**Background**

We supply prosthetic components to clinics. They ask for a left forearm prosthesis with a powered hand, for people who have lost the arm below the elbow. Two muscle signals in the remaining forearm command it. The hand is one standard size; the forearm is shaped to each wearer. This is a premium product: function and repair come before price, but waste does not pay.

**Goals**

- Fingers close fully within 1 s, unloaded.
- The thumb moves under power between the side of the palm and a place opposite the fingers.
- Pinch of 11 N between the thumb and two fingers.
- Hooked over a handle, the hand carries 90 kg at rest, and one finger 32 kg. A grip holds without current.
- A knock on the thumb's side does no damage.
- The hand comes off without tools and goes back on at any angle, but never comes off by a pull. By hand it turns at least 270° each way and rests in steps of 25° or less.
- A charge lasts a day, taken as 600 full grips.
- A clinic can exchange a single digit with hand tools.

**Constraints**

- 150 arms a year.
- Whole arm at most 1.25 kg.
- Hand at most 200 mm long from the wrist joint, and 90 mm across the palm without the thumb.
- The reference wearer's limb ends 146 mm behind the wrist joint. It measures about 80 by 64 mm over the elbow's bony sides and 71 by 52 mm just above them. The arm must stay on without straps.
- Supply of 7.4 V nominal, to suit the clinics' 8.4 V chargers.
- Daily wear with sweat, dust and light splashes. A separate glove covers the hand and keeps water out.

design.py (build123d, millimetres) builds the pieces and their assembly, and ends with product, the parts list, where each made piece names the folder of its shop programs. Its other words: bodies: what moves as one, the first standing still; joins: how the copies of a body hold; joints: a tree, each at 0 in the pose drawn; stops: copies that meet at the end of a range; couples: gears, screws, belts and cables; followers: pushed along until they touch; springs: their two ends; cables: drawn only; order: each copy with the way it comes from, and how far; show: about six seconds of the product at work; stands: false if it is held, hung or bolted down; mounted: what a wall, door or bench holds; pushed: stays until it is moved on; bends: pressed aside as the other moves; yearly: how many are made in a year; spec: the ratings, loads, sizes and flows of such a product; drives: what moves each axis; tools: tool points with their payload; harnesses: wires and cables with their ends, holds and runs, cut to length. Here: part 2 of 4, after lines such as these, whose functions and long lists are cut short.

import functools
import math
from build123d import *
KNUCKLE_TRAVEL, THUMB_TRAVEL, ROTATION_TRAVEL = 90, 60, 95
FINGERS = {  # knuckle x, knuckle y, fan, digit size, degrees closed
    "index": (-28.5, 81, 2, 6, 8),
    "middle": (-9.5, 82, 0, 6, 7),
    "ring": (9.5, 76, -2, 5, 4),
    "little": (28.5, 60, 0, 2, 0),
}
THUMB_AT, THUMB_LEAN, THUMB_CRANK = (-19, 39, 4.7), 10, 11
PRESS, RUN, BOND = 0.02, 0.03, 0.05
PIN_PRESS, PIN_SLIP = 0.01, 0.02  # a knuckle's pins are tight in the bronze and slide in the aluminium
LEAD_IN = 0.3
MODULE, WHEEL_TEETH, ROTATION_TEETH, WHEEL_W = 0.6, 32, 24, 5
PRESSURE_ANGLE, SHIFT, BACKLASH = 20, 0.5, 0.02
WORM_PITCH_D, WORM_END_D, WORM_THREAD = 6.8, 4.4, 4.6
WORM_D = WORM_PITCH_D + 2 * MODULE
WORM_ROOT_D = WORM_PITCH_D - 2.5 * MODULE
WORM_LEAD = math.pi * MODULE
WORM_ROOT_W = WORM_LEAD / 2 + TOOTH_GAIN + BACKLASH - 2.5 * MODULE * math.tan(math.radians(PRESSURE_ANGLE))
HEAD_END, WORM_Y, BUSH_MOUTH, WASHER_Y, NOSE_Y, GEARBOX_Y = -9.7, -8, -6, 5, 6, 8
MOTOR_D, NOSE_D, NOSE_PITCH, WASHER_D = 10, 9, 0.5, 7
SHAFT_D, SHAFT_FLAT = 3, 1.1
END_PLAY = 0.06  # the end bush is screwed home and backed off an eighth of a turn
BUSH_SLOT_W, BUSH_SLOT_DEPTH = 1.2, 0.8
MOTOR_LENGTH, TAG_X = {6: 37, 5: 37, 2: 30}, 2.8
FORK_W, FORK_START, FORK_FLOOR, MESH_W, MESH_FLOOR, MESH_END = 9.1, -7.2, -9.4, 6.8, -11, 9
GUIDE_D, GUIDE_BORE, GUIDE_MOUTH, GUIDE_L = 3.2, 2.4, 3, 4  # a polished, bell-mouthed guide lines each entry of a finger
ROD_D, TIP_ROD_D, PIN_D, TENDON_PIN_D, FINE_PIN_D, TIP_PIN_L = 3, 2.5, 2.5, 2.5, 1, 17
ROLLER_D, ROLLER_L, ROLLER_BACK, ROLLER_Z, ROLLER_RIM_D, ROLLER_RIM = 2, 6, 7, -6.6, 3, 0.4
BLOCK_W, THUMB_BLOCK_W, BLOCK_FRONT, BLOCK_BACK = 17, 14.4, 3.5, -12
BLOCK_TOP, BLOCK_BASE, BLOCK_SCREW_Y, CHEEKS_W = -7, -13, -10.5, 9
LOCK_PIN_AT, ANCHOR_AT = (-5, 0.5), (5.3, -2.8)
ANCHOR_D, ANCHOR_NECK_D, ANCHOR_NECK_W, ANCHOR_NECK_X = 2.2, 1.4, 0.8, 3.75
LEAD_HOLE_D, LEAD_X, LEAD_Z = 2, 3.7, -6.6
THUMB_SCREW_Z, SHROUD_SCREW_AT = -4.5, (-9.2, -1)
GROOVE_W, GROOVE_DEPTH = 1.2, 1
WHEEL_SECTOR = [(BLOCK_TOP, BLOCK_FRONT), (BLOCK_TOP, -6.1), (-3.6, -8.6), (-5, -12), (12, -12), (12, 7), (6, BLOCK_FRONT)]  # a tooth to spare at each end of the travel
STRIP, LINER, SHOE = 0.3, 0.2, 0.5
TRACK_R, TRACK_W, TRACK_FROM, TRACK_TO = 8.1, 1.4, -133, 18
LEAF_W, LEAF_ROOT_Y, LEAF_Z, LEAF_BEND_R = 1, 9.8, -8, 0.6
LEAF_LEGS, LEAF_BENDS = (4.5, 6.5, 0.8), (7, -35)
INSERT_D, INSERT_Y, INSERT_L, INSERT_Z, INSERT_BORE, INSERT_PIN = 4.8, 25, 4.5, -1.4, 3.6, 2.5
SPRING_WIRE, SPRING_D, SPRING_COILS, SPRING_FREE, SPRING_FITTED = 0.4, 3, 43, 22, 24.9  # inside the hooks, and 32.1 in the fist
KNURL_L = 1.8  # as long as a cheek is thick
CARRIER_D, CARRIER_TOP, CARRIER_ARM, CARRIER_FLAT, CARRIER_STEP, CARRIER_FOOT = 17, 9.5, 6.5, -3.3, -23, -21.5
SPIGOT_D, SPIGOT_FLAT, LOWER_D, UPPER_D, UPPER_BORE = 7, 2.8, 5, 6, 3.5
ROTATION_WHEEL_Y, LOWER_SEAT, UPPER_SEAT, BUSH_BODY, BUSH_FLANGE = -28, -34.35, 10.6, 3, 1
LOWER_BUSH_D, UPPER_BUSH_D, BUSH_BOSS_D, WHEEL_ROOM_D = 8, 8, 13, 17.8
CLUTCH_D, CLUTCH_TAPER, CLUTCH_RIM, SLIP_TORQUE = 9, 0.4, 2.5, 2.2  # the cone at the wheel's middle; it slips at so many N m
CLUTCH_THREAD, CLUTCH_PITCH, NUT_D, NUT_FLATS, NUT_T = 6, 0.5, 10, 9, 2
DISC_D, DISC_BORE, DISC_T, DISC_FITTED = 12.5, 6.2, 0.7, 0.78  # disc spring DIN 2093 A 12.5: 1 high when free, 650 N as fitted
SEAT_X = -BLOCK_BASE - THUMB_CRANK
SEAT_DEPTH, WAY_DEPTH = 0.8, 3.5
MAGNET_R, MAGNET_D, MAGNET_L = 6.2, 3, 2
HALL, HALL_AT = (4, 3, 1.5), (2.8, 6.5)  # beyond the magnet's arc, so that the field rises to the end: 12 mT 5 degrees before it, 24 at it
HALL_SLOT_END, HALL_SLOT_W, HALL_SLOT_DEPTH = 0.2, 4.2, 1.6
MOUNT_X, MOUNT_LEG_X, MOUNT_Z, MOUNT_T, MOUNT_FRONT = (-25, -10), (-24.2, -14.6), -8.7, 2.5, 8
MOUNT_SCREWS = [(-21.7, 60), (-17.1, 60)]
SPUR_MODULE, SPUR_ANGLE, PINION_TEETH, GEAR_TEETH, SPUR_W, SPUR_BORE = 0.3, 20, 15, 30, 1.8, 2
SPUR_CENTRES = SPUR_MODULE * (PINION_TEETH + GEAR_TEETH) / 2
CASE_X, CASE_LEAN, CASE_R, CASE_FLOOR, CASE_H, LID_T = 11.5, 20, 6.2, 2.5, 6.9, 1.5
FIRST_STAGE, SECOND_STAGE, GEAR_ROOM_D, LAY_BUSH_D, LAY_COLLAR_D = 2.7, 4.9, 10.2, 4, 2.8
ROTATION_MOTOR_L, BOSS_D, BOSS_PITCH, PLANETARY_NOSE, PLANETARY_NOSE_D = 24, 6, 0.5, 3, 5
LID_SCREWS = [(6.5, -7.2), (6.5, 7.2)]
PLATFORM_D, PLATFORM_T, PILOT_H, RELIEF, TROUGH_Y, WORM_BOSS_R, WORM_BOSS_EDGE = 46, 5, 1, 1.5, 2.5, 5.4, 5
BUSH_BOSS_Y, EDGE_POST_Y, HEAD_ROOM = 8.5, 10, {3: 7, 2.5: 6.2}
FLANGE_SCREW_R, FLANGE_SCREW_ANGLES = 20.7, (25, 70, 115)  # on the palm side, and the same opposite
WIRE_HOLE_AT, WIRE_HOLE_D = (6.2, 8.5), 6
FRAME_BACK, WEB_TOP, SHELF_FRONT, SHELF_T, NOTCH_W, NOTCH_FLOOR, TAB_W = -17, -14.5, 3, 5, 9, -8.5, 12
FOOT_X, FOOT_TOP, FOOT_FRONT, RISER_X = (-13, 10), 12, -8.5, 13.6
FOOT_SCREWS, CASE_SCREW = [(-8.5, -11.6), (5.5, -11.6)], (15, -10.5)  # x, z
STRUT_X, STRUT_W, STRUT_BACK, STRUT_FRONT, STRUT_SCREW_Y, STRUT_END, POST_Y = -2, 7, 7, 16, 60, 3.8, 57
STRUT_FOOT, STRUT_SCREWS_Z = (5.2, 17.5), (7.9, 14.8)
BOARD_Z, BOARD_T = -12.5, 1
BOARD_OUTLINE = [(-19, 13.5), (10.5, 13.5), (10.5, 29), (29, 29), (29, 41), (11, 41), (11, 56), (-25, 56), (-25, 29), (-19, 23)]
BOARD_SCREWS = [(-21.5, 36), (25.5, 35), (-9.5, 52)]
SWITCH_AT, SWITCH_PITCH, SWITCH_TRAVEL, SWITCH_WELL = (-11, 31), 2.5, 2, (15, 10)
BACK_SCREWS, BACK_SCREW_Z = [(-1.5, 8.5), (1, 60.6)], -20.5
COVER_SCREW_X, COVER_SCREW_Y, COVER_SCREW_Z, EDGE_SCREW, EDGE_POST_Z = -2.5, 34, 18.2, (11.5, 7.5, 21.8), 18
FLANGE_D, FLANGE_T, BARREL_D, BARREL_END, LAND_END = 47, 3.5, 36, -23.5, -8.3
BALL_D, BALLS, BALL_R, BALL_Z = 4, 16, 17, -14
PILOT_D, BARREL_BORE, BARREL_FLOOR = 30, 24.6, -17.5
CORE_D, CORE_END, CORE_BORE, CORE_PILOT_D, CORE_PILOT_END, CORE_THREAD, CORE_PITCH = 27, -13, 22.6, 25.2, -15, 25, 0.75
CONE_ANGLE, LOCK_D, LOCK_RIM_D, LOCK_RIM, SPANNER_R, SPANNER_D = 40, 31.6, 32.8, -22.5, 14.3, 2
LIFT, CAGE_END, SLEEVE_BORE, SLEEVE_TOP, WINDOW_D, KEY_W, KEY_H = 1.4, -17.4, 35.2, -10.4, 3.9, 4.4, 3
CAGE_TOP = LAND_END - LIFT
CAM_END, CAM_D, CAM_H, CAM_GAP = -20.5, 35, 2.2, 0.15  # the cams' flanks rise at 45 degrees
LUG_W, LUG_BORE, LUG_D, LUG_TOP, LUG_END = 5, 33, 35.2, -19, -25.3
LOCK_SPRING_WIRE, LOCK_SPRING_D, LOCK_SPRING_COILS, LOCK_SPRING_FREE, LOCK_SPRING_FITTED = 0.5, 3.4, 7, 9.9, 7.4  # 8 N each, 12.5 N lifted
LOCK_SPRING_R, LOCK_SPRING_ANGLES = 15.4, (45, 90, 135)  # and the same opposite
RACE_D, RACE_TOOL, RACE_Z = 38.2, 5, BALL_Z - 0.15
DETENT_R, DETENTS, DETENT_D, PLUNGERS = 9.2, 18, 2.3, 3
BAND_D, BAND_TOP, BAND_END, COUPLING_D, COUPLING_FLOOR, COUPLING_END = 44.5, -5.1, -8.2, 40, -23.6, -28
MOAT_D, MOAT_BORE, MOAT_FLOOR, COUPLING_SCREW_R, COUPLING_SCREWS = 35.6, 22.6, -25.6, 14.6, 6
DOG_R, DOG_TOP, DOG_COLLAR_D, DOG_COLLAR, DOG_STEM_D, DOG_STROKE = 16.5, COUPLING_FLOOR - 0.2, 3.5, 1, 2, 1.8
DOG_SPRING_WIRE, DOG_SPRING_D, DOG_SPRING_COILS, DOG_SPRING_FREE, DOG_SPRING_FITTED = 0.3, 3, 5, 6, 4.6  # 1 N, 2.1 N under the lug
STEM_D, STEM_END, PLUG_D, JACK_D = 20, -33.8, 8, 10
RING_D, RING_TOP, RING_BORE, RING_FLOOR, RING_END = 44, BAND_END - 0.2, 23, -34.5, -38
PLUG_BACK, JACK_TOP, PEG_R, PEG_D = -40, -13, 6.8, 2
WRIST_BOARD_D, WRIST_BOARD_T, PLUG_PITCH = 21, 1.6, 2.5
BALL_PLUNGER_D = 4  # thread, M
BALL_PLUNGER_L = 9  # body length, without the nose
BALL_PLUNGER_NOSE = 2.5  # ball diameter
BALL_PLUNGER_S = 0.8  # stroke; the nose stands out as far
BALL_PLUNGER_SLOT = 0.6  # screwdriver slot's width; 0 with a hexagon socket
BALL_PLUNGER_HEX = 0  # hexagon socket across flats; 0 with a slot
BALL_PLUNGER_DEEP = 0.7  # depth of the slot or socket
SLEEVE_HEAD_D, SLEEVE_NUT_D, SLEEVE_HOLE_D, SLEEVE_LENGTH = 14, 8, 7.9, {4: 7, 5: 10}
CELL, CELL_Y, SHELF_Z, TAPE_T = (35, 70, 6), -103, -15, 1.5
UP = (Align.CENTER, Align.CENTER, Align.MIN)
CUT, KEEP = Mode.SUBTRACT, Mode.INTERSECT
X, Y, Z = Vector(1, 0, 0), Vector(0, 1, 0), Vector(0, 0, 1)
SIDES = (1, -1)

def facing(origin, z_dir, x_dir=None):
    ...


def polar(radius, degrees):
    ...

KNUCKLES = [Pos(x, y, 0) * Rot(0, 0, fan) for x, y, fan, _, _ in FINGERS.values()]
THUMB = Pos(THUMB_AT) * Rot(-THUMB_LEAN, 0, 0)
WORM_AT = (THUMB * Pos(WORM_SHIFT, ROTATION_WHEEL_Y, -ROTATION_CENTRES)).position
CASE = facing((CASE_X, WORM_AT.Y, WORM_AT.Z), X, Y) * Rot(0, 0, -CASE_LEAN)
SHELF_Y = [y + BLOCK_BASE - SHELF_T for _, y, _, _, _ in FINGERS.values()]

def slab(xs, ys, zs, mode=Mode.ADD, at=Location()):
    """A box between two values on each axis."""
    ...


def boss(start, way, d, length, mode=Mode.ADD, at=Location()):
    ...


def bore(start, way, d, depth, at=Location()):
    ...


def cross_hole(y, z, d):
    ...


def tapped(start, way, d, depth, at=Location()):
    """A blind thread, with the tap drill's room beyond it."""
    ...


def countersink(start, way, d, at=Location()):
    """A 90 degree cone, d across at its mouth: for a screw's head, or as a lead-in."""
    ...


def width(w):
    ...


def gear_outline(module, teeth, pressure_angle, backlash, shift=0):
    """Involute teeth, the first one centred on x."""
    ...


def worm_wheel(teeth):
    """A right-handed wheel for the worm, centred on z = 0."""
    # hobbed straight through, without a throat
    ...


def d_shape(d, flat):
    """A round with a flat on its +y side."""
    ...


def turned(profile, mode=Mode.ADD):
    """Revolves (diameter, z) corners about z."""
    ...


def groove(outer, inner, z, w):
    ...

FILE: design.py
CHEEK_T = (CHEEKS_W - WHEEL_W - BOND) / 2
KNUCKLE_PINS = [((0, 0), ROD_D), (LOCK_PIN_AT, PIN_D)]


def block_body(w):
    """A base with two cheeks that hold the wheel, and a hole for each track's lead."""
    with BuildPart() as cheeks:
        boss((-CHEEKS_W / 2, 0, 0), X, 2 * BLOCK_FRONT, CHEEKS_W)
        slab(width(CHEEKS_W), (BLOCK_TOP, 0), width(2 * BLOCK_FRONT))
        with BuildSketch(Plane.XZ) as plan:  # the rear edges lead the wheel and the housing's fork in
            with GridLocations(CHEEKS_W - CHEEK_T, 1, 2, 1):
                Rectangle(CHEEK_T, 2 * BLOCK_FRONT)
            chamfer(plan.vertices().group_by(Axis.Y)[0], LEAD_IN)
        extrude(amount=10, both=True, mode=KEEP)
    with BuildPart() as block:
        slab(width(w), (BLOCK_BASE, BLOCK_TOP), (BLOCK_BACK, BLOCK_FRONT))
        fillet(block.edges().filter_by(Axis.Y), 2.1)
        add(cheeks.part)
        for spot, d in KNUCKLE_PINS:
            cross_hole(*spot, d + PIN_SLIP)
            countersink((CHEEKS_W / 2, *spot), -X, d + LEAD_IN)
        for s in SIDES:
            bore((s * LEAD_X, BLOCK_TOP, LEAD_Z), -Y, LEAD_HOLE_D, 10)
    return block.part


def make_knuckle_block():
    with BuildPart() as block:
        add(block_body(BLOCK_W))
        bore((0, BLOCK_SCREW_Y, BLOCK_FRONT), -Z, 3.2, 20)
    return block.part


def make_thumb_block():
    with BuildPart() as block:
        add(block_body(THUMB_BLOCK_W))
        bore((0, BLOCK_TOP, THUMB_SCREW_Z), -Y, 3, 10)
        tapped((THUMB_BLOCK_W / 2, *SHROUD_SCREW_AT), -X, 2, 5.2)
    return block.part


def make_fixed_wheel():
    with BuildPart() as wheel:
        add(worm_wheel(WHEEL_TEETH))
        with BuildSketch():  # a sector with a flat foot
            Polygon(*WHEEL_SECTOR, align=None)
        extrude(amount=WHEEL_W, both=True, mode=KEEP)
        with BuildSketch(Plane.XZ.offset(-BLOCK_FRONT)):
            with Locations((BLOCK_TOP, 0)):
                SlotOverall(2 * (BLOCK_FRONT - BLOCK_TOP), GROOVE_W)
        extrude(amount=GROOVE_DEPTH, mode=CUT)
        for spot, d in KNUCKLE_PINS:
            bore((*spot, -WHEEL_W), Z, d - PIN_PRESS, 2 * WHEEL_W)
            countersink((*spot, WHEEL_W / 2), -Z, d + 2 * LEAD_IN)
        with Locations(ANCHOR_AT):
            Hole((ANCHOR_D + BOND) / 2)
    return wheel.part


ANCHOR_NECKS = [CHEEKS_W / 2 + s * ANCHOR_NECK_X - ANCHOR_NECK_W / 2 for s in SIDES]


def make_anchor_pin():
    """A neck at each end keeps the tendon's eye away from the track."""
    with BuildPart() as pin:
        Cylinder(ANCHOR_D / 2, CHEEKS_W, align=UP)
        for z in ANCHOR_NECKS:
            groove(ANCHOR_D + 1, ANCHOR_NECK_D, z, ANCHOR_NECK_W)
    return pin.part


WORM_FOOT = (WORM_THREAD + WORM_D - WORM_END_D) / 2  # the thread runs out in cones of 45 degrees
WORM_BLANK = [(WORM_END_D, WASHER_Y - END_PLAY), (WORM_END_D, WORM_FOOT), (WORM_D, WORM_THREAD / 2), (WORM_D, -WORM_THREAD / 2),
              (WORM_END_D - RUN, -WORM_FOOT), (WORM_END_D - RUN, WORM_Y)]
END_BUSH = [(NOSE_D - 0.8, BUSH_MOUTH), (NOSE_D, BUSH_MOUTH - 0.4), (NOSE_D, HEAD_END)]
END_BUSH_BORE = [(WORM_END_D + 2 * LEAD_IN, BUSH_MOUTH), (WORM_END_D, BUSH_MOUTH - LEAD_IN), (WORM_END_D, WORM_Y)]


def make_end_bush():
    """It carries the worm's journal, takes its thrust on its floor, and sets the end play."""
    with BuildPart() as bush:
        turned([*END_BUSH, (0, HEAD_END), (0, WORM_Y), *END_BUSH_BORE[::-1]])
        slab(width(2 * NOSE_D), width(BUSH_SLOT_W), (HEAD_END, HEAD_END + BUSH_SLOT_DEPTH), CUT)
    return bush.part


def make_worm():
    flank = math.tan(math.radians(PRESSURE_ANGLE))
    root, over = WORM_ROOT_D / 2, WORM_D / 2 + 0.1
    mouth = WORM_ROOT_W / 2 + (over - root) * flank
    with BuildPart() as gap:
        with BuildLine():
            Helix(WORM_LEAD, WORM_LEAD, WORM_PITCH_D / 2)
        with BuildSketch(Plane.XZ):
            Polygon((root, -WORM_ROOT_W / 2), (over, -mouth), (over, mouth), (root, WORM_ROOT_W / 2), align=None)
        sweep(is_frenet=True)
    with BuildPart() as worm:
        turned([(0, WASHER_Y - END_PLAY), *WORM_BLANK, (0, WORM_Y)])
        for turn in range(-3, 3):
            add(Pos(0, 0, turn * WORM_LEAD) * gap.part, mode=CUT)
        extrude(d_shape(SHAFT_D + BOND, SHAFT_FLAT + BOND / 2), amount=10, both=True, mode=CUT)
    return worm.part


def ring(outer, inner, length):
    with BuildPart() as part:
        with BuildSketch():
            Circle(outer / 2)
            Circle(inner / 2, mode=CUT)
        extrude(amount=length)
    return part.part


def make_thrust_washer():
    return ring(WASHER_D, SHAFT_D + 0.1, NOSE_Y - WASHER_Y)


def make_tendon_roller():
    """A spool, whose rims keep both strands on it."""
    with BuildPart() as roller:
        add(ring(ROLLER_RIM_D, FINE_PIN_D + 0.1, ROLLER_L))
        groove(ROLLER_RIM_D + 1, ROLLER_D, ROLLER_RIM, ROLLER_L - 2 * ROLLER_RIM)
    return roller.part


def make_return_spring():
    with BuildPart() as spring:
        add(ring(SPRING_D, SPRING_D - 2 * SPRING_WIRE, SPRING_FITTED))
        for z in (FINE_PIN_D / 2, SPRING_FITTED - FINE_PIN_D / 2):  # the pins lie in its hooks
            bore((0, -SPRING_D, z), Y, SPRING_D - 2 * SPRING_WIRE - 0.2, 2 * SPRING_D)
    return spring.part


def make_spring_insert():
    with BuildPart() as insert:
        add(ring(INSERT_D, INSERT_BORE, INSERT_L))
        chamfer(insert.edges().filter_by(GeomType.CIRCLE).group_by(SortBy.RADIUS)[-1].sort_by(Axis.Z)[-1], 0.3)
        cross_hole(0, INSERT_PIN, FINE_PIN_D + BOND)
    return insert.part


def sector(margin, thickness):
    """A flat band along the contact's way, wider than the track by margin."""
    with BuildPart() as band:
        with BuildSketch(Plane.XZ.rotated((0, 0, TRACK_FROM))):
            with Locations((TRACK_R, thickness / 2)):
                Rectangle(TRACK_W + 2 * margin, thickness)
        revolve(revolution_arc=TRACK_TO - TRACK_FROM)
    return band.part


def make_contact_track():
    return sector(0, STRIP)


def make_track_liner():
    return sector(0.25, LINER)


def make_contact_leaf():
    """Its root lies on z = 0; it rises to a rounded crest that slides on the track."""
    with BuildPart() as leaf:
        place = Location()
        for leg, bend in zip(LEAF_LEGS, (*LEAF_BENDS, 0)):
            slab((0, leg), width(LEAF_W), (0, STRIP), at=place)
            place *= Pos(leg, 0, 0)
            if bend:
                centre = STRIP + LEAF_BEND_R if bend > 0 else -LEAF_BEND_R
                end = place * facing((0, 0, STRIP / 2), X, Y) * Face.make_rect(LEAF_W, STRIP)
                revolve(end, Axis((place * Pos(0, 0, centre)).position, Y * -bend), abs(bend))
                place *= Pos(0, 0, centre) * Rot(0, -bend, 0) * Pos(0, 0, -centre)
    return leaf.part


def make_contact_shoe():
    """It stands on the fork's floor, which places it."""
    with BuildPart() as shoe:
        slab((0, LEAF_LEGS[0]), width(2 * (LEAF_Z - FORK_FLOOR)), (0, SHOE))
    return shoe.part


# ---- Thumb rotation

# A disc spring presses the wheel onto a cone that is keyed to the carrier. The nut is set with a torque gauge, so that the cone slips
# above the drive's peak and well under what the teeth bear: a push on the thumb's side only turns the thumb.

CARRIER_END = LOWER_SEAT - BUSH_BODY + 0.2
WHEEL_FOOT = ROTATION_WHEEL_Y - WHEEL_W / 2
SPIGOT_END, NUT_Y = WHEEL_FOOT + 0.5, WHEEL_FOOT - DISC_FITTED - NUT_T
CARRIER_LOWER = [(LOWER_D - 0.8, CARRIER_END), (LOWER_D - RUN, CARRIER_END + 0.4), (LOWER_D - RUN, NUT_Y), (CLUTCH_THREAD - 2 * LEAD_IN, NUT_Y),
                 (CLUTCH_THREAD, NUT_Y + LEAD_IN), (CLUTCH_THREAD, SPIGOT_END), (SPIGOT_D - 2 * LEAD_IN, SPIGOT_END), (SPIGOT_D - RUN, SPIGOT_END + LEAD_IN),
                 (SPIGOT_D - RUN, CARRIER_FOOT), (CARRIER_D, CARRIER_FOOT)]
CARRIER_UPPER = [(UPPER_D - 0.8, UPPER_SEAT + BUSH_BODY), (UPPER_D - RUN, UPPER_SEAT + BUSH_BODY - 0.4), (UPPER_D - RUN, CARRIER_TOP), (CARRIER_D - 1, CARRIER_TOP),
                 (CARRIER_D, CARRIER_TOP - 0.5)]
MAGNET_AT = polar(MAGNET_R, ROTATION_TRAVEL / 2)
CLUTCH_CONE = [*[(CLUTCH_D + CLUTCH_TAPER * (y - ROTATION_WHEEL_Y), y) for y in (SPIGOT_END, CARRIER_FOOT - CLUTCH_RIM)], (CARRIER_D, CARRIER_FOOT - CLUTCH_RIM),
               (CARRIER_D, CARRIER_FOOT)]
WHEEL_BORE = [(CLUTCH_D + CLUTCH_TAPER * z, z) for z in (WHEEL_W / 2, -WHEEL_W / 2)]


def make_thumb_carrier():
    with BuildPart() as carrier:
        with BuildSketch():
            Polygon((0, CARRIER_END), *[(d / 2, y) for d, y in CARRIER_LOWER + CARRIER_UPPER[::-1]], (0, CARRIER_UPPER[0][1]), align=None)
        revolve(axis=Axis.Y)
        slab((-10, CARRIER_FLAT), (CARRIER_FOOT, 20), width(20), CUT)
        slab((-10, -SPIGOT_FLAT), (-40, CARRIER_FOOT), width(20), CUT)
        slab((-10, SEAT_X - SEAT_DEPTH), (BLOCK_BACK - 0.1, CARRIER_ARM), width(20), CUT)
        with BuildSketch(Plane.YZ.offset(SEAT_X)):  # seat of the thumb's block
            with Locations(((BLOCK_BACK + BLOCK_FRONT) / 2, 0)):
                RectangleRounded(BLOCK_FRONT - BLOCK_BACK + 0.2, THUMB_BLOCK_W + 0.1, 2.1)
        extrude(amount=-2, mode=CUT)
        with BuildSketch(Plane.YZ.offset(SEAT_X + WAY_DEPTH)) as way:  # the leads pass behind the block to the hollow journal
            Polygon((LEAD_Z - 1.6, -5), (CARRIER_ARM, -5), (CARRIER_ARM, 5), (LEAD_Z - 1.6, 5), (LEAD_Z - 1.6, 2.3), (THUMB_SCREW_Z + 2.5, 2.3),
                    (THUMB_SCREW_Z + 2.5, -2.3), (LEAD_Z - 1.6, -2.3), align=None)
            fillet(way.vertices().filter_by(lambda v: abs(v.Y) > 4 or v.X < LEAD_Z), 1.3)
        extrude(amount=-6, mode=CUT)
        bore((0, CARRIER_ARM - 1, 0), Y, UPPER_BORE, 10)
        bore((0, THUMB_SCREW_Z, 0), X, 3.2, 10)  # the screw only clamps: the seat's walls take the shear
        bore((CARRIER_D / 2 - 2, THUMB_SCREW_Z, 0), X, 6, 3)
        bore((MAGNET_AT[0], CARRIER_TOP, MAGNET_AT[1]), -Y, MAGNET_D + BOND, MAGNET_L)
    return carrier.part


def make_rotation_wheel():
    with BuildPart() as wheel:
        add(worm_wheel(ROTATION_TEETH))
        turned([(0, WHEEL_W / 2), *WHEEL_BORE, (0, -WHEEL_W / 2)], CUT)
    return wheel.part


def make_clutch_cone():
    with BuildPart() as cone:
        turned([(0, SPIGOT_END), *CLUTCH_CONE, (0, CARRIER_FOOT)])
        extrude(d_shape(SPIGOT_D, SPIGOT_FLAT + RUN), amount=SPIGOT_END, mode=CUT)
        countersink((0, 0, CARRIER_FOOT), -Z, SPIGOT_D + 2 * LEAD_IN)
        slab(width(CARRIER_D), (-CARRIER_FLAT, CARRIER_D), (CARRIER_STEP, CARRIER_FOOT), CUT)  # clear of the thumb's shroud
    return cone.part


def make_clutch_nut():
    """Its underside runs on the lower bush's flange."""
    with BuildPart() as nut:
        add(ring(NUT_D, CLUTCH_THREAD, NUT_T))
        slab(width(NUT_FLATS), width(NUT_D), (0, NUT_T), KEEP)
    return nut.part


def make_upper_mount():
    corners = [(THUMB * Pos(0, y, z)).position for y, z in ((UPPER_SEAT + BUSH_BODY, MOUNT_FRONT), (UPPER_SEAT, MOUNT_FRONT))]
    (y1, z1), (y0, z0) = [(p.Y, p.Z) for p in corners]
    lean, knee = math.tan(math.radians(THUMB_LEAN)), MOUNT_Z + MOUNT_T
    with BuildPart() as mount:
        with BuildSketch(Plane.YZ.offset(MOUNT_X[0])) as side:
            Polygon((y0 - (z0 - MOUNT_Z) * lean, MOUNT_Z), (SHELF_Y[0], MOUNT_Z), (SHELF_Y[0], knee), (y1 - (z1 - knee) * lean, knee), (y1, z1), (y0, z0), align=None)
            fillet(side.vertices().sort_by_distance((y1, knee))[0], 2.1)
        extrude(amount=MOUNT_X[1] - MOUNT_X[0])
        bore((0, UPPER_SEAT - 1, 0), Y, UPPER_BUSH_D, BUSH_BODY + 1.1, THUMB)
        countersink((0, UPPER_SEAT, 0), Y, UPPER_BUSH_D + 2 * LEAD_IN, THUMB)
        with BuildSketch(Plane(THUMB * facing((0, UPPER_SEAT, 0), Y, X))):  # each end switch is slid along its slot until it trips, and bonded
            with Locations(*[(HALL_SLOT_END + 10, s * HALL_AT[1]) for s in SIDES]):
                RectangleRounded(20, HALL_SLOT_W, 1.1)
        extrude(amount=HALL_SLOT_DEPTH, mode=CUT)
        for x, y in MOUNT_SCREWS:
            bore((x, y, MOUNT_Z), Z, 2.2, MOUNT_T)
    return mount.part


def spur(teeth):
    with BuildPart() as gear:
        extrude(gear_outline(SPUR_MODULE, teeth, SPUR_ANGLE, RUN), amount=SPUR_W)
        Hole(SPUR_BORE / 2)
    return gear.part


def make_transfer_pinion():
    return spur(PINION_TEETH)


def make_transfer_gear():
    return spur(GEAR_TEETH)


LAYSHAFT = [(SPUR_BORE - 0.5, CASE_H + LID_T), (SPUR_BORE - RUN, CASE_H + LID_T - 0.3), (SPUR_BORE - RUN, SECOND_STAGE + SPUR_W), (SPUR_BORE + PRESS, SECOND_STAGE + SPUR_W - 0.3),
            (SPUR_BORE + PRESS, SECOND_STAGE), (LAY_COLLAR_D, SECOND_STAGE), (LAY_COLLAR_D, FIRST_STAGE + SPUR_W), (SPUR_BORE + PRESS, FIRST_STAGE + SPUR_W),
            (SPUR_BORE + PRESS, FIRST_STAGE + 0.3), (SPUR_BORE - RUN, FIRST_STAGE), (SPUR_BORE - RUN, 0.3), (SPUR_BORE - 0.5, 0)]  # both gears stop on the collar


def make_layshaft():
    with BuildPart() as shaft:
        turned([(0, CASE_H + LID_T), *LAYSHAFT, (0, 0)])
    return shaft.part


def case_outline(foot=False):
    with BuildSketch() as outline:
        with Locations((SPUR_CENTRES, 0)):
            SlotCenterToCenter(2 * SPUR_CENTRES, 2 * CASE_R)
        with Locations((LID_SCREWS[0][0], 0)):
            SlotCenterToCenter(2 * LID_SCREWS[1][1], 4, rotation=90)
        if foot:
            corners = [(PLATFORM_T, CASE_SCREW[1] - 2.7), (16, CASE_SCREW[1] - 2.7), (16, -3), (PLATFORM_T, -3)]
            Polygon(*[(CASE.inverse() * Pos(CASE_X, y, z)).position for y, z in corners], align=None)
    return outline.sketch


def make_transfer_case():
    with BuildPart() as case:
        extrude(case_outline(foot=True), amount=CASE_H)
        with BuildSketch(Plane.XY.offset(CASE_FLOOR)):
            with Locations((SPUR_CENTRES, 0)):
                SlotCenterToCenter(2 * SPUR_CENTRES, GEAR_ROOM_D)
        extrude(amount=CASE_H, mode=CUT)
        with Locations((0, 0), (2 * SPUR_CENTRES, 0)):
            Hole(BOSS_D / 2)
        with Locations((SPUR_CENTRES, 0)):
            Hole(LAY_BUSH_D / 2)
        countersink((SPUR_CENTRES, 0, 0), Z, LAY_BUSH_D + 2 * LEAD_IN)
        with Locations(*LID_SCREWS):
            Hole(0.8)
        tapped((CASE_SCREW[0], PLATFORM_T, CASE_SCREW[1]), Y, 2.5, 5, CASE.inverse())
    return case.part


def make_transfer_lid():
    with BuildPart() as lid:
        extrude(case_outline(), amount=LID_T)
        with Locations((SPUR_CENTRES, 0)):
            Hole(SPUR_BORE / 2)
        with Locations(*LID_SCREWS):
            Hole(0.9)
    return lid.part


# ---- Chassis

FLANGE_HOLES = [polar(s * FLANGE_SCREW_R, angle) for s in SIDES for angle in FLANGE_SCREW_ANGLES]  # x, z
SUNK_SCREWS = [(*at, 3) for at in FOOT_SCREWS + [(STRUT_X, z) for z in STRUT_SCREWS_Z]] + [(*CASE_SCREW, 2.5)]  # x, z, thread
SUNK = 0.9  # their heads lie this far under the platform's face
BUSH_AT = (THUMB * Pos(0, LOWER_SEAT - BUSH_BODY / 2, 0)).position
WORM_BOSS_X = (WORM_AT.X + HEAD_END, WORM_AT.X + NOSE_Y + PLANETARY_NOSE - 0.1)

def make_wrist_platform():
    with BuildPart() as platform:
        boss((0, 0, 0), Y, PLATFORM_D, PLATFORM_T)
        boss((0, 0, 0), -Y, PILOT_D - 0.1, PILOT_H)
        for top in (BUSH_BOSS_Y, PLATFORM_T):  # bosses for bush and worm, blended into each other and into the disc
            with BuildSketch(Plane.XZ.offset(-RELIEF)) as plan:
                with Locations((BUSH_AT.X, BUSH_AT.Z - 4)):
                    SlotCenterToCenter(8, BUSH_BOSS_D, rotation=90)
                with Locations((sum(WORM_BOSS_X) / 2, WORM_AT.Z)):
                    Rectangle(WORM_BOSS_X[1] - WORM_BOSS_X[0], 2 * WORM_BOSS_R)
                corners = [(BUSH_AT.X + s * BUSH_BOSS_D / 2, WORM_AT.Z + WORM_BOSS_R) for s in SIDES]
                if top == PLATFORM_T:
                    Circle(PLATFORM_D / 2)
                    corners[:1] = (-PLATFORM_D / 2, WORM_AT.Z - WORM_BOSS_R), (BUSH_AT.X + 3, BUSH_AT.Z + BUSH_BOSS_D / 2)
                fillet([plan.vertices().sort_by_distance(corner)[0] for corner in corners], 2.1)
            extrude(amount=RELIEF - top)
        with BuildSketch(Plane.XZ) as sole:  # keeps the bush's seat blind
            Circle(PLATFORM_D / 2)
            with Locations((BUSH_AT.X, BUSH_AT.Z)):
                Circle(BUSH_BOSS_D / 2 - 1)
            split(bisect_by=Plane.YZ, keep=Keep.BOTTOM)
            fillet(sole.vertices().sort_by(Axis.X)[:2], 2.1)
        extrude(amount=-RELIEF)
        with BuildSketch(Plane.YZ.offset(WORM_BOSS_X[0])) as hump:
            with Locations((RELIEF, WORM_AT.Z)):
                Rectangle(WORM_AT.Y + WORM_BOSS_R - RELIEF, 2 * WORM_BOSS_R, align=(Align.MIN, Align.CENTER))
            fillet(hump.vertices().group_by(Axis.X)[-1], WORM_BOSS_EDGE)
        extrude(amount=WORM_BOSS_X[1] - WORM_BOSS_X[0])
        slab(width(5), (0, EDGE_POST_Y), (EDGE_POST_Z - 5, EDGE_POST_Z), at=Pos(EDGE_SCREW[0], 0, 0))
        with BuildSketch(Plane.XZ.offset(-TROUGH_Y)):  # trough for the planetary head and the transfer box
            with Locations((WORM_BOSS_X[1] + 20, WORM_AT.Z)):
                RectangleRounded(40, 2 * WORM_BOSS_R + 1, 3.1)
        extrude(amount=-10, mode=CUT)
        bore(WORM_AT + X * HEAD_END, X, NOSE_D, BUSH_MOUTH - HEAD_END + 1)  # M9 x 0.5 for the end bush
        bore(WORM_AT + X * HEAD_END, X, NOSE_D - NOSE_PITCH, NOSE_Y - HEAD_END)  # the chamber's floor takes the thrust washer
        bore(WORM_AT, X, PLANETARY_NOSE_D, 20)
        bore((0, LOWER_SEAT, 0), Y, WHEEL_ROOM_D, 15, THUMB)
        bore((0, LOWER_SEAT, 0), -Y, LOWER_BUSH_D, BUSH_BODY + 0.5, THUMB)
        countersink((0, LOWER_SEAT, 0), -Y, LOWER_BUSH_D + 2 * LEAD_IN, THUMB)
        bore((WIRE_HOLE_AT[0], -2, WIRE_HOLE_AT[1]), Y, WIRE_HOLE_D, 10)
        bore((*EDGE_SCREW[:2], EDGE_POST_Z), -Z, 2, 5)
        for x, z in FLANGE_HOLES:
            bore((x, 0, z), Y, 2.5, PLATFORM_T)
        for x, z, d in SUNK_SCREWS:
            bore((x, 0, z), Y, d + 0.2, PLATFORM_T)
            bore((x, SUNK, z), -Y, HEAD_ROOM[d], 3)
            countersink((x, SUNK, z), Y, 2.24 * d)
    return platform.part


def shelf_corner(finger, x, y=BLOCK_BASE):
    point = (KNUCKLES[finger] * Pos(x, y)).position
    return point.X, point.Y


def make_palm_frame():
    edge, riser = BLOCK_W / 2 - 0.5, BLOCK_W / 2 - 1.4
    post = (STRUT_X - STRUT_W / 2, POST_Y)
    with BuildPart() as frame:
        with BuildSketch(Plane.XY.offset(FRAME_BACK)) as web:
            Polygon((FOOT_X[0], PLATFORM_T), (FOOT_X[1], PLATFORM_T), (17, 16), (29, 34), (31, SHELF_Y[3] + 1), (14, SHELF_Y[3] + 1), (14, SHELF_Y[2] + 1),
                    (-3, SHELF_Y[2] + 1), (-3, SHELF_Y[0] + 1), (-27, SHELF_Y[0] + 1), (-26, 34), (-21, 18), align=None)
        extrude(amount=WEB_TOP - FRAME_BACK)
        with BuildSketch(Plane.XY.offset(FRAME_BACK)) as window:  # for the chips and the inlet's solder tails under the board
            Polygon((-15, 16), (9, 16), (22, 31), (22, 39), (8, 39), (8, 48), (-18, 48), (-18, 28), align=None)
            fillet(window.vertices(), 3.2)
        extrude(amount=5, mode=CUT)
        with BuildSketch(Plane.XY.offset(FRAME_BACK)) as shelf:  # a step for each knuckle block
            inside = [shelf_corner(0, 11), shelf_corner(2, -11.6), (shelf_corner(2, riser)[0], shelf_corner(3, 0)[1]), (RISER_X, POST_Y), (post[0], SHELF_Y[0])]
            Polygon((shelf_corner(0, -edge)[0], SHELF_Y[0]), inside[4], post, inside[3], (RISER_X, SHELF_Y[3]), (shelf_corner(3, edge - 1)[0], SHELF_Y[3]), shelf_corner(3, edge),
                    inside[2], shelf_corner(2, riser), inside[1], (inside[1][0], shelf_corner(1, 0)[1]), shelf_corner(1, -6), inside[0], shelf_corner(0, -edge), align=None)
            fillet([shelf.vertices().sort_by_distance(corner)[0] for corner in inside[1:]], 3.1)
        extrude(amount=SHELF_FRONT - FRAME_BACK)
        slab((RISER_X, FINGERS["little"][0]), (SHELF_Y[3], FINGERS["little"][1] + BLOCK_TOP), (FRAME_BACK, BLOCK_BACK))  # ties the little finger's tab to the riser
        for knuckle in KNUCKLES:
            slab(width(TAB_W), (BLOCK_BASE - 1, BLOCK_TOP), (FRAME_BACK, BLOCK_BACK), at=knuckle)
            slab(width(NOTCH_W), (BLOCK_BASE - 10, BLOCK_BASE + 1), (NOTCH_FLOOR, 5), CUT, knuckle)
            bore((0, BLOCK_SCREW_Y, BLOCK_BACK), -Z, 3, 6, knuckle)
        for knuckle, side in ((KNUCKLES[0], -1), (KNUCKLES[3], 1)):  # clear of the back cover's corners
            slab((side * TAB_W / 2, side * 15), (-25, 0), (-20, BLOCK_BACK), CUT, knuckle)
        slab(FOOT_X, (PLATFORM_T, FOOT_TOP), (FRAME_BACK, FOOT_FRONT))
        with BuildSketch(Plane.XY.offset(FRAME_BACK)) as leg:  # seat of the upper mount
            (x0, x1), y = MOUNT_LEG_X, SHELF_Y[0]
            Polygon((x0, 57), (x1, 57), (x1, y), (x1 + 3, y), (x1 + 3, y + 1), (x0 - 3, y + 1), (x0 - 3, y), (x0, y), align=None)
            fillet([leg.vertices().sort_by_distance((x, y))[0] for x in MOUNT_LEG_X], 2.1)
        extrude(amount=MOUNT_Z - FRAME_BACK)
        for x, y in BOARD_SCREWS:
            boss((x, y, FRAME_BACK), Z, 5, BOARD_Z - FRAME_BACK)
            bore((x, y, BOARD_Z), -Z, 2, 6)
        for x, y in MOUNT_SCREWS:
            tapped((x, y, MOUNT_Z), -Z, 2, 6)
        for x, z in FOOT_SCREWS:
            bore((x, PLATFORM_T, z), Y, 3, FOOT_TOP - PLATFORM_T)
        for x, y in BACK_SCREWS:
            tapped((x, y, FRAME_BACK), Z, 2.5, 5.5)
        tapped((STRUT_X, STRUT_SCREW_Y, SHELF_FRONT), -Z, 3, 7.5)
    return frame.part


def make_palm_strut():
    end = STRUT_SCREW_Y + 2.8
    with BuildPart() as strut:
        with BuildSketch(Plane.YZ) as side:
            arch, neck, waist = (40, STRUT_BACK), (POST_Y - 1, SHELF_FRONT + STRUT_END), (COVER_SCREW_Y - 6, STRUT_FRONT)
            Polygon((PLATFORM_T, STRUT_FOOT[0]), arch, (53, SHELF_FRONT), (end, SHELF_FRONT), (end, neck[1]), neck, (COVER_SCREW_Y + 3, STRUT_FRONT), waist,
                    (PLATFORM_T, STRUT_FOOT[1]), align=None)
            fillet([side.vertices().sort_by_distance(corner)[0] for corner in (arch, neck, waist)], 4)
        extrude(amount=STRUT_W / 2, both=True)
        for z in STRUT_SCREWS_Z:
            tapped((0, PLATFORM_T, z), Y, 3, 7)
        bore((COVER_SCREW_X - STRUT_X, COVER_SCREW_Y, STRUT_FRONT), -Z, 3, 10)
        bore((0, STRUT_SCREW_Y, SHELF_FRONT), Z, 3.2, STRUT_END)
    return strut.part


def make_control_board():
    with BuildPart() as board:
        with BuildSketch() as outline:
            Polygon(*BOARD_OUTLINE, align=None)
            fillet(outline.vertices(), 1)
            with Locations(*BOARD_SCREWS):
                Circle(1.1, mode=CUT)
            with Locations(SWITCH_AT), GridLocations(SWITCH_PITCH, 1, 3, 1):
                Circle(0.45, mode=CUT)
        extrude(amount=BOARD_T)
    return board.part


# ---- Wrist. Profiles are (diameter, z)

# Springs press the cage, and with it the balls, down the lock ring's cone and out into the coupling's race; a pull wedges them tighter.
# Pushed into the coupling, the balls ride up the cone and snap out again, at any angle of the hand: a lug that lands on the dog presses it down,
# and the dog springs up once the lug has moved on.
# After 330 degrees either way the dog holds the lug ring, and this the cam ring. Five degrees more, against about 1.5 N m, lift the cage;
# the hand can be drawn off while it is held so, and locks again when it is let go. Cone, cams and race are greased.

def cone_z(d):
    """Where the lock ring's cone is d across."""
    slope = math.radians(CONE_ANGLE)
    return BALL_Z + (BALL_R - d / 2) / math.tan(slope) - BALL_D / 2 / math.sin(slope)


BALL_WAYS = [Vector(*polar(1, (k + 0.5) * 360 / BALLS)) for k in range(BALLS)]
LAND_D, CAGE_D, RING_SEAT = BARREL_D - 2 * RUN, BARREL_D - 0.1, LOCK_D + 2 * RUN
CONNECTOR_OUTSIDE = [(CORE_THREAD - 1, BARREL_END), (CORE_THREAD, BARREL_END + 0.5), (CORE_THREAD, CORE_PILOT_END), (CORE_PILOT_D - RUN, CORE_PILOT_END + LEAD_IN),
                     (CORE_PILOT_D - RUN, CORE_END), (CORE_D, CORE_END), (CORE_D, LAND_END), (LAND_D - 2 * LEAD_IN, LAND_END), (LAND_D, LAND_END + LEAD_IN),
                     (LAND_D, -FLANGE_T), (FLANGE_D - 0.8, -FLANGE_T), (FLANGE_D, 0.4 - FLANGE_T), (FLANGE_D, 0)]
CONNECTOR_INSIDE = [(PILOT_D + 2 * LEAD_IN, 0), (PILOT_D, -LEAD_IN), (PILOT_D, -PILOT_H - 0.2), (BARREL_BORE + 2, -PILOT_H - 0.2), (BARREL_BORE, -PILOT_H - 1.2),
                    (BARREL_BORE, LAND_END + 2), (CORE_BORE, LAND_END + 1), (CORE_BORE, BARREL_FLOOR), (JACK_D + BOND, BARREL_FLOOR)]
PLUNGER_HOLES = [polar(DETENT_R, 60 + k * 360 / PLUNGERS) for k in range(PLUNGERS)]
CONNECTOR_HOLES = [(x, -z) for x, z in FLANGE_HOLES]
SPRING_POCKETS = [polar(s * LOCK_SPRING_R, angle) for s in SIDES for angle in LOCK_SPRING_ANGLES]
KEYWAY_END = LAND_END + KEY_H + 0.2
LOCK_OUTSIDE = [(CORE_D + 0.1, CORE_END), (LOCK_D, cone_z(LOCK_D)), (LOCK_D, LOCK_RIM), (LOCK_RIM_D, LOCK_RIM), (LOCK_RIM_D, BARREL_END)]
LOCK_INSIDE = [(CORE_PILOT_D + LEAD_IN, CORE_END), (CORE_PILOT_D, CORE_END - LEAD_IN), (CORE_PILOT_D, CORE_PILOT_END - 2), (CORE_THREAD, CORE_PILOT_END - 2), (CORE_THREAD, BARREL_END)]
CAGE_OUTSIDE = [(SLEEVE_BORE - 2 * LEAD_IN, CAGE_END), (SLEEVE_BORE - BOND, CAGE_END + LEAD_IN), (SLEEVE_BORE - BOND, SLEEVE_TOP), (CAGE_D, SLEEVE_TOP), (CAGE_D, CAGE_TOP + KEY_H)]
CAGE_INSIDE = [(LOCK_D + 0.1, CAGE_END), (LOCK_D + 0.1, cone_z(LOCK_D) + 0.6), (CORE_D + 0.1, CORE_END + 0.6), (CORE_D + 0.1, CAGE_TOP), (LOCK_D + 0.4, CAGE_TOP),
               (LOCK_D + 0.4, CAGE_TOP + KEY_H)]
SLEEVE_OUTSIDE = [(CAGE_D - 0.3, CAGE_END), (CAGE_D, CAGE_END + 0.5), (CAGE_D, SLEEVE_TOP)]
CAM_FACE = CAGE_END - CAM_GAP
CAM_TOP = CAM_FACE + CAM_H - 0.2
CAM_OUTSIDE = [(CAM_D, CAM_TOP), (CAM_D, CAM_FACE), (CAGE_D, CAM_FACE), (CAGE_D, CAM_END)]
LUG_FACE = CAM_END - BOND
LUG_OUTSIDE = [(LUG_D, LUG_END), (LUG_D, LOCK_RIM), (LAND_D, LOCK_RIM + 0.5), (LAND_D, LUG_TOP)]
LUG_INSIDE = [(LUG_BORE, LUG_END), (LUG_BORE, LOCK_RIM), (RING_SEAT, LOCK_RIM), (RING_SEAT, LUG_FACE), (LUG_BORE, LUG_FACE), (LUG_BORE, LUG_TOP)]
DETENT_HOLES = [polar(DETENT_R, k * 360 / DETENTS) for k in range(DETENTS)]
COUPLING_HOLES = [polar(COUPLING_SCREW_R, (k + 0.5) * 360 / COUPLING_SCREWS) for k in range(COUPLING_SCREWS)]
COUPLING_OUTSIDE = [(STEM_D - 1, STEM_END), (STEM_D - 0.1, STEM_END + 0.45), (STEM_D - 0.1, COUPLING_END), (COUPLING_D - 1, COUPLING_END), (COUPLING_D - 0.1, COUPLING_END + 0.45),
                    (COUPLING_D - 0.1, BAND_END - 0.5), (COUPLING_D + 0.9, BAND_END), (BAND_D - 0.6, BAND_END), (BAND_D, BAND_END + 0.3), (BAND_D, BAND_TOP)]
COUPLING_INSIDE = [(BARREL_D + 1.4, BAND_TOP), (BARREL_D, BAND_TOP - 1.2), (BARREL_D, COUPLING_FLOOR + 0.2), (MOAT_D, COUPLING_FLOOR),
                   (11, COUPLING_FLOOR), (11, COUPLING_FLOOR - 2), (PLUG_D + 0.1, COUPLING_FLOOR - 2)]
RING_INSIDE = [(COUPLING_D + 1.4, RING_TOP), (COUPLING_D, RING_TOP - 0.7), (COUPLING_D, COUPLING_END), (RING_BORE, COUPLING_END)]
RING_SKIRT = [(COUPLING_D, RING_END), (COUPLING_D, RING_FLOOR), (RING_BORE, RING_FLOOR)]
DOG_SPRING_TOP = COUPLING_END - DOG_COLLAR
DOG_FLOOR = DOG_SPRING_TOP - DOG_SPRING_FITTED
DOG = [(PIN_D - 0.4, DOG_TOP), (PIN_D, DOG_TOP - 0.2), (PIN_D, COUPLING_END), (DOG_COLLAR_D - BOND, COUPLING_END), (DOG_COLLAR_D - BOND, DOG_SPRING_TOP),
       (DOG_STEM_D, DOG_SPRING_TOP), (DOG_STEM_D, DOG_FLOOR + DOG_STROKE)]
RING_GROOVES = (-26, -30.5, -35)  # with their mates in the shell they key the bond


def make_wrist_connector():
    with BuildPart() as connector:
        turned([*CONNECTOR_OUTSIDE, *CONNECTOR_INSIDE, (JACK_D + BOND, BARREL_END)])
        for spot in SPRING_POCKETS:
            bore((*spot, CAGE_TOP), Z, LOCK_SPRING_D + 0.2, LOCK_SPRING_FITTED)
        with BuildSketch(Plane.XY.offset(LAND_END)):  # ways for the cage's keys
            with GridLocations(BARREL_D, 1, 2, 1):
                SlotOverall(BARREL_D - CORE_D - 0.2, KEY_W)
        extrude(amount=KEYWAY_END - LAND_END, mode=CUT)
        with Locations(*PLUNGER_HOLES):
            Hole(BALL_PLUNGER_D / 2)
        with Locations(*CONNECTOR_HOLES):
            Hole(1.35)
    return connector.part


def make_lock_ring():
    """The hard cone behind the balls, screwed on the connector's core. Its rim keeps the lug ring and the cam ring."""
    with BuildPart() as lock:
        turned(LOCK_OUTSIDE + LOCK_INSIDE[::-1])
        for s in SIDES:  # for a pin spanner
            bore((s * SPANNER_R, 0, BARREL_END), Z, SPANNER_D, SPANNER_D)
    return lock.part


def vee(base):
    """A ridge along x that stands on z = base, with flanks of 45 degrees."""
    with BuildPart() as ridge:
        with BuildSketch(Plane.YZ):
            Polygon((-CAM_H, base), (CAM_H, base), (0, base + CAM_H), align=None)
        extrude(amount=BARREL_D, both=True)
    return ridge.part


def make_ball_cage():
    with BuildPart() as cage:
        turned(CAGE_OUTSIDE + CAGE_INSIDE[::-1])
        for s in SIDES:  # two keys are left of its rim
            slab(width(50), (s * (KEY_W - 0.1) / 2, s * 25), (CAGE_TOP, 0), CUT)
        add(vee(CAGE_END), mode=CUT)
        for out in BALL_WAYS:
            bore((0, 0, BALL_Z), out, BALL_D + RUN, 20)
    return cage.part


def make_ball_sleeve():
    """The cage's hard skin. Its windows are smaller than the balls, and keep them when the hand is off."""
    with BuildPart() as sleeve:
        turned([(SLEEVE_BORE, CAGE_END), *SLEEVE_OUTSIDE, (SLEEVE_BORE, SLEEVE_TOP)])
        for out in BALL_WAYS:
            bore((0, 0, BALL_Z), out, WINDOW_D, 20)
    return sleeve.part


def make_cam_ring():
    """Two cams stand in the cage's notches; one tooth lies in the lug's way."""
    with BuildPart() as cam:
        add(vee(CAM_FACE))
        boss((0, 0, CAM_FACE), -Z, BARREL_D + 1, CAM_FACE - LUG_TOP - 0.1)
        boss((0, 0, CAM_FACE), -Z, LUG_BORE - 0.2, CAM_FACE - CAM_END)
        slab((-BARREL_D, 0), width(3 * LUG_W), (CAM_END, LUG_TOP + 0.1), CUT)  # the cutter runs out beside the tooth
        slab((-BARREL_D, 0), width(LUG_W), (CAM_END, CAM_FACE))
        turned([(RING_SEAT, CAM_TOP), *CAM_OUTSIDE, (RING_SEAT, CAM_END)], KEEP)
    return cam.part


def make_lug_ring():
    """It idles between dog and cam ring, which doubles the wrist's turn, and bears the barrel's end in the coupling."""
    with BuildPart() as lug:
        boss((0, 0, LOCK_RIM), Z, BARREL_D + 1, LUG_FACE - LOCK_RIM)
        slab((0, BARREL_D), width(LUG_W), (LUG_END, LUG_TOP))
        turned(LUG_OUTSIDE + LUG_INSIDE[::-1], KEEP)
    return lug.part


def make_lock_spring():
    return ring(LOCK_SPRING_D, LOCK_SPRING_D - 2 * LOCK_SPRING_WIRE, LOCK_SPRING_FITTED)


def make_wrist_coupling():
    with BuildPart() as coupling:
        turned([*COUPLING_OUTSIDE, *COUPLING_INSIDE, (PLUG_D + 0.1, STEM_END)])
        with Locations((0, 0, RACE_Z)):
            Torus((RACE_D - RACE_TOOL) / 2, RACE_TOOL / 2, mode=CUT)
        groove(MOAT_D, MOAT_BORE, MOAT_FLOOR, 3)  # the lug's way
        for spot in DETENT_HOLES:
            bore((*spot, COUPLING_FLOOR), -Z, DETENT_D, 1)
        for spot in COUPLING_HOLES:  # undone from the cup, the coupling draws out with plug, board and leads
            bore((*spot, MOAT_FLOOR), -Z, 2.7, 5)
            countersink((*spot, MOAT_FLOOR), -Z, 5.6)
        bore((-DOG_R, 0, MOAT_FLOOR), -Z, PIN_D + BOND, 5)
        bore((PEG_R, 0, STEM_END), Z, PEG_D + 0.1, 2)  # clocks the coaxial plug
    return coupling.part


def make_lamination_ring():
    with BuildPart() as lamination:
        turned([(RING_D - 1, RING_END), (RING_D, RING_END + 1), (RING_D, RING_TOP), *RING_INSIDE, *RING_SKIRT[::-1]])
        for z in RING_GROOVES:
            groove(RING_D + 1, RING_D - 1.2, z, 2)
        with Locations(*COUPLING_HOLES):
            Hole(1.25)
        bore((-DOG_R, 0, DOG_FLOOR), Z, DOG_COLLAR_D, COUPLING_END - DOG_FLOOR)
    return lamination.part


def make_coupling_pin():
    """The dog. Its collar stops under the coupling, and its stem on the pocket's floor."""
    with BuildPart() as dog:
        turned([(0, DOG_TOP), *DOG, (0, DOG[-1][1])])
    return dog.part


def make_dog_spring():
    return ring(DOG_SPRING_D, DOG_SPRING_D - 2 * DOG_SPRING_WIRE, DOG_SPRING_FITTED)


def make_wrist_board():
    with BuildPart() as board:
        with BuildSketch():
            Circle(WRIST_BOARD_D / 2)
            with GridLocations(PLUG_PITCH, 1, 4, 1):
                Circle(0.55, mode=CUT)
        extrude(amount=WRIST_BOARD_T)
    return board.part


# ---- Bought parts

KEY_SIZE = {1.6: 1.5, 2: 1.3, 2.5: 1.5, 3: 2, 4: 2.5, 5: 3}


def screw(d, length, head, key=None):
    """A socket screw; head: (diameter, z) corners from the shank to the top."""
    with BuildPart() as part:
        turned([(0, -length), (0.76 * d, -length), (d, 0.12 * d - length), *head, (0, head[-1][1])])
        with BuildSketch(Plane.XY.offset(head[-1][1])):
            RegularPolygon((key or KEY_SIZE[d]) / 2, 6, major_radius=False)
        extrude(amount=-0.35 * d, mode=CUT)
    return part.part


def button_screw(d, length):
    return screw(d, length, [(d, 0), (1.9 * d, 0), (1.9 * d, 0.08 * d), (1.7 * d, 0.24 * d), (1.3 * d, 0.43 * d), (0.82 * d, 0.55 * d)])


def cap_screw(d, length):
    return screw(d, length, [(d, 0), (1.88 * d, 0), (1.88 * d, 0.9 * d), (1.74 * d, d)], 1.5)


def sunk_screw(d, length):
    return screw(d, length, [(d, -0.62 * d), (2.24 * d, 0)])


def sleeve_nut(d):
    """Its flat head lies under z = 0, on the socket's inside, and is closed, so that no air passes the valve by."""
    with BuildPart() as nut:
        top = SLEEVE_LENGTH[d]
        turned([(0, 0), (d, 0), (d, top), (SLEEVE_NUT_D - 0.8, top), (SLEEVE_NUT_D, top - 0.4), (SLEEVE_NUT_D, 0), (SLEEVE_HEAD_D, 0), (SLEEVE_HEAD_D, -0.3),
                (SLEEVE_HEAD_D - 4, -1), (0, -1)])
    return nut.part


def dowel(d, length):
    with BuildPart() as pin:
        Cylinder(d / 2, length, align=UP)
        chamfer(pin.edges().filter_by(GeomType.CIRCLE), d / 10)
    return pin.part


def knurled_pin(d, length):
    """A straight knurl on the end that goes in last bites into the nylon."""
    with BuildPart() as pin:
        add(dowel(d, length))
        with BuildSketch(Plane.XY.offset(length - d / 10)):
            with PolarLocations(d / 2 - 0.15, 8):
                RegularPolygon(0.22, 3)
        extrude(amount=-KNURL_L)
    return pin.part


def make_tendon_guide():
    with BuildPart() as guide:
        with BuildSketch(Plane.XZ):
            with BuildLine():
                ThreePointArc((GUIDE_MOUTH / 2, 0), (GUIDE_BORE / 2, GUIDE_L / 2), (GUIDE_MOUTH / 2, GUIDE_L))
                Polyline((GUIDE_MOUTH / 2, GUIDE_L), (GUIDE_D / 2, GUIDE_L), (GUIDE_D / 2, 0), (GUIDE_MOUTH / 2, 0))
            make_face()
        revolve()
    return guide.part


def make_clutch_spring():
    with BuildPart() as disc:
        turned([(DISC_BORE, 0), (DISC_D, DISC_FITTED - DISC_T), (DISC_D, DISC_FITTED), (DISC_BORE, DISC_T)])
    return disc.part


def ball(d):
    with BuildPart() as part:
        Sphere(d / 2)
    return part.part


def torus(d, cord, sweep=360):
    with BuildPart() as part:
        Torus(d / 2, cord / 2, major_angle=sweep)
    return part.part


def flanged_bush(inner, outer, flange, thickness):
    with BuildPart() as bush:
        turned([(inner, thickness), (flange, thickness), (flange, 0), (outer, 0), (outer, 0.3 - BUSH_BODY), (outer - 0.6, -BUSH_BODY), (inner, -BUSH_BODY)])
    return bush.part


def gearmotor(size):
    end = GEARBOX_Y + MOTOR_LENGTH[size]
    with BuildPart() as motor:
        turned([(SHAFT_D + 0.06, NOSE_Y), (NOSE_D, NOSE_Y), (NOSE_D, GEARBOX_Y), (MOTOR_D, GEARBOX_Y), (MOTOR_D, GEARBOX_Y + 12.8), (MOTOR_D - 0.4, GEARBOX_Y + 13),
                (MOTOR_D, GEARBOX_Y + 13.2), (MOTOR_D, end - 0.6), (MOTOR_D - 1.2, end), (0, end), (0, GEARBOX_Y + 3.1), (SHAFT_D + 0.06, GEARBOX_Y + 3.1)])
        for s in SIDES:
            slab(width(1.2), width(0.3), (end, end + 1.6), at=Pos(s * TAG_X, 0, 0))
            slab(width(2), (s * 3.7, s * MOTOR_D), (end - 1.5, end), CUT)  # a tubular key screws it in and out by these slots
    return motor.part


def make_output_shaft():
    with BuildPart() as shaft:
        boss((0, 0, GEARBOX_Y + 3), -Z, SHAFT_D, GEARBOX_Y + 2.8 - WORM_Y)
        chamfer(shaft.edges().sort_by(Axis.Z)[0], 0.3)
        slab(width(5), (SHAFT_FLAT, 5), (HEAD_END, WASHER_Y), CUT)
    return shaft.part


def make_planetary_head():
    end = CASE_X - WORM_AT.X
    with BuildPart() as head:
        turned([(0, NOSE_Y + 0.3), (PLANETARY_NOSE_D - 0.8, NOSE_Y + 0.3), (PLANETARY_NOSE_D - RUN, NOSE_Y + 0.7), (PLANETARY_NOSE_D - RUN, NOSE_Y + PLANETARY_NOSE),
                (MOTOR_D, NOSE_Y + PLANETARY_NOSE), (MOTOR_D, end), (BOSS_D, end), (BOSS_D, end + CASE_FLOOR - 0.1), (0, end + CASE_FLOOR - 0.1)])
        bore((0, 0, NOSE_Y), Z, SHAFT_D + 0.06, GEARBOX_Y + 3.1 - NOSE_Y)
        bore((0, 0, NOSE_Y), Z, SPUR_BORE + 0.06, end)
    return head.part


def make_rotation_motor():
    with BuildPart() as motor:
        turned([(0, -ROTATION_MOTOR_L), (7, -ROTATION_MOTOR_L), (7, 3 - ROTATION_MOTOR_L), (MOTOR_D, 3 - ROTATION_MOTOR_L), (MOTOR_D, 0), (BOSS_D, 0),
                (BOSS_D, CASE_FLOOR - 0.1), (0, CASE_FLOOR - 0.1)])
        bore((0, 0, -3.1), Z, SPUR_BORE + 0.06, 10)
    return motor.part


def make_ball_plunger_body():
    r = BALL_PLUNGER_NOSE / 2
    lip = 0.12 * r
    mouth = math.sqrt(r * r - max(0, r - BALL_PLUNGER_S - lip) ** 2) + 0.02
    with BuildPart() as body:
        with Locations((0, 0, -BALL_PLUNGER_L / 2)):
            Cylinder(BALL_PLUNGER_D / 2, BALL_PLUNGER_L)
        chamfer(body.edges().filter_by(GeomType.CIRCLE), 0.08 * BALL_PLUNGER_D)
        with Locations((0, 0, -lip / 2)):
            Cylinder(mouth, lip, mode=Mode.SUBTRACT)  # rolled in, keeps the ball
        with Locations((0, 0, -lip - 0.3 * BALL_PLUNGER_L)):
            Cylinder(r + 0.05, 0.6 * BALL_PLUNGER_L, mode=Mode.SUBTRACT)  # room for the spring
        if BALL_PLUNGER_SLOT:
            with Locations((0, 0, BALL_PLUNGER_DEEP / 2 - BALL_PLUNGER_L)):
                Box(2 * BALL_PLUNGER_D, BALL_PLUNGER_SLOT, BALL_PLUNGER_DEEP, mode=Mode.SUBTRACT)
        else:
            with BuildSketch(Plane.XY.offset(-BALL_PLUNGER_L)):
                RegularPolygon(BALL_PLUNGER_HEX / 2, 6, major_radius=False)
            extrude(amount=BALL_PLUNGER_DEEP, mode=Mode.SUBTRACT)
    return body.part


def make_ball_plunger_ball():
    with BuildPart() as ball:
        with Locations((0, 0, BALL_PLUNGER_S - BALL_PLUNGER_NOSE / 2)):
            Sphere(BALL_PLUNGER_NOSE / 2)
    return ball.part


def make_coaxial_plug():
    with BuildPart() as plug:
        turned([(0, PLUG_BACK), (STEM_D, PLUG_BACK), (STEM_D, STEM_END), (PLUG_D, STEM_END), (PLUG_D, COUPLING_FLOOR - 0.2), (4, COUPLING_FLOOR - 0.2),
                (4, BALL_Z - 1.5), (3, BALL_Z - 1), (0, BALL_Z - 1)])
        with Locations((0, 0, COUPLING_FLOOR - 1.6)):
            Torus(PLUG_D / 2, 0.42, mode=CUT)
        boss((PEG_R, 0, STEM_END), Z, PEG_D, 1.5)
        bore((0, 0, PLUG_BACK), Z, STEM_D - 2, 2.5)  # the board lies on its rim, over the solder tails
        with Locations((0, 0, PLUG_BACK)), GridLocations(PLUG_PITCH, 1, 4, 1):
            Cylinder(0.5, 5)
    return plug.part


def make_coaxial_socket():
    with BuildPart() as jack:
        turned([(4.1, BARREL_END), (JACK_D, BARREL_END), (JACK_D, BARREL_FLOOR), (13, BARREL_FLOOR), (13, JACK_TOP), (0, JACK_TOP), (0, BALL_Z - 0.8), (4.1, BALL_Z - 0.8)])
    return jack.part


def make_hall_switch():
    with BuildPart() as switch:
        Box(*HALL, align=UP)
        chamfer(switch.edges().filter_by(Axis.Y).group_by(Axis.Z)[-1], 0.6)
    return switch.part


def make_power_switch():
    with BuildPart() as body:
        Box(8.5, 3.7, 3.5, align=UP)
        slab(width(2 + SWITCH_TRAVEL), width(1.7), (2.5, 4), CUT)
        with Locations((0, 0, -1.2)), GridLocations(SWITCH_PITCH, 1, 3, 1):
            Box(0.6, 0.4, 4)
    return body.part


def make_power_lever():
    with BuildPart() as lever:
        slab((-2, 0), width(1.5), (2.55, 11.5))
    return lever.part


def make_cell():
    with BuildPart() as cell:
        Box(*CELL, align=UP)
        fillet(cell.edges().filter_by(Axis.Y), 2)
    return cell.part


def tape_strip(w, length):
    with BuildPart() as tape:
        Box(w, length, TAPE_T, align=UP)
    return tape.part
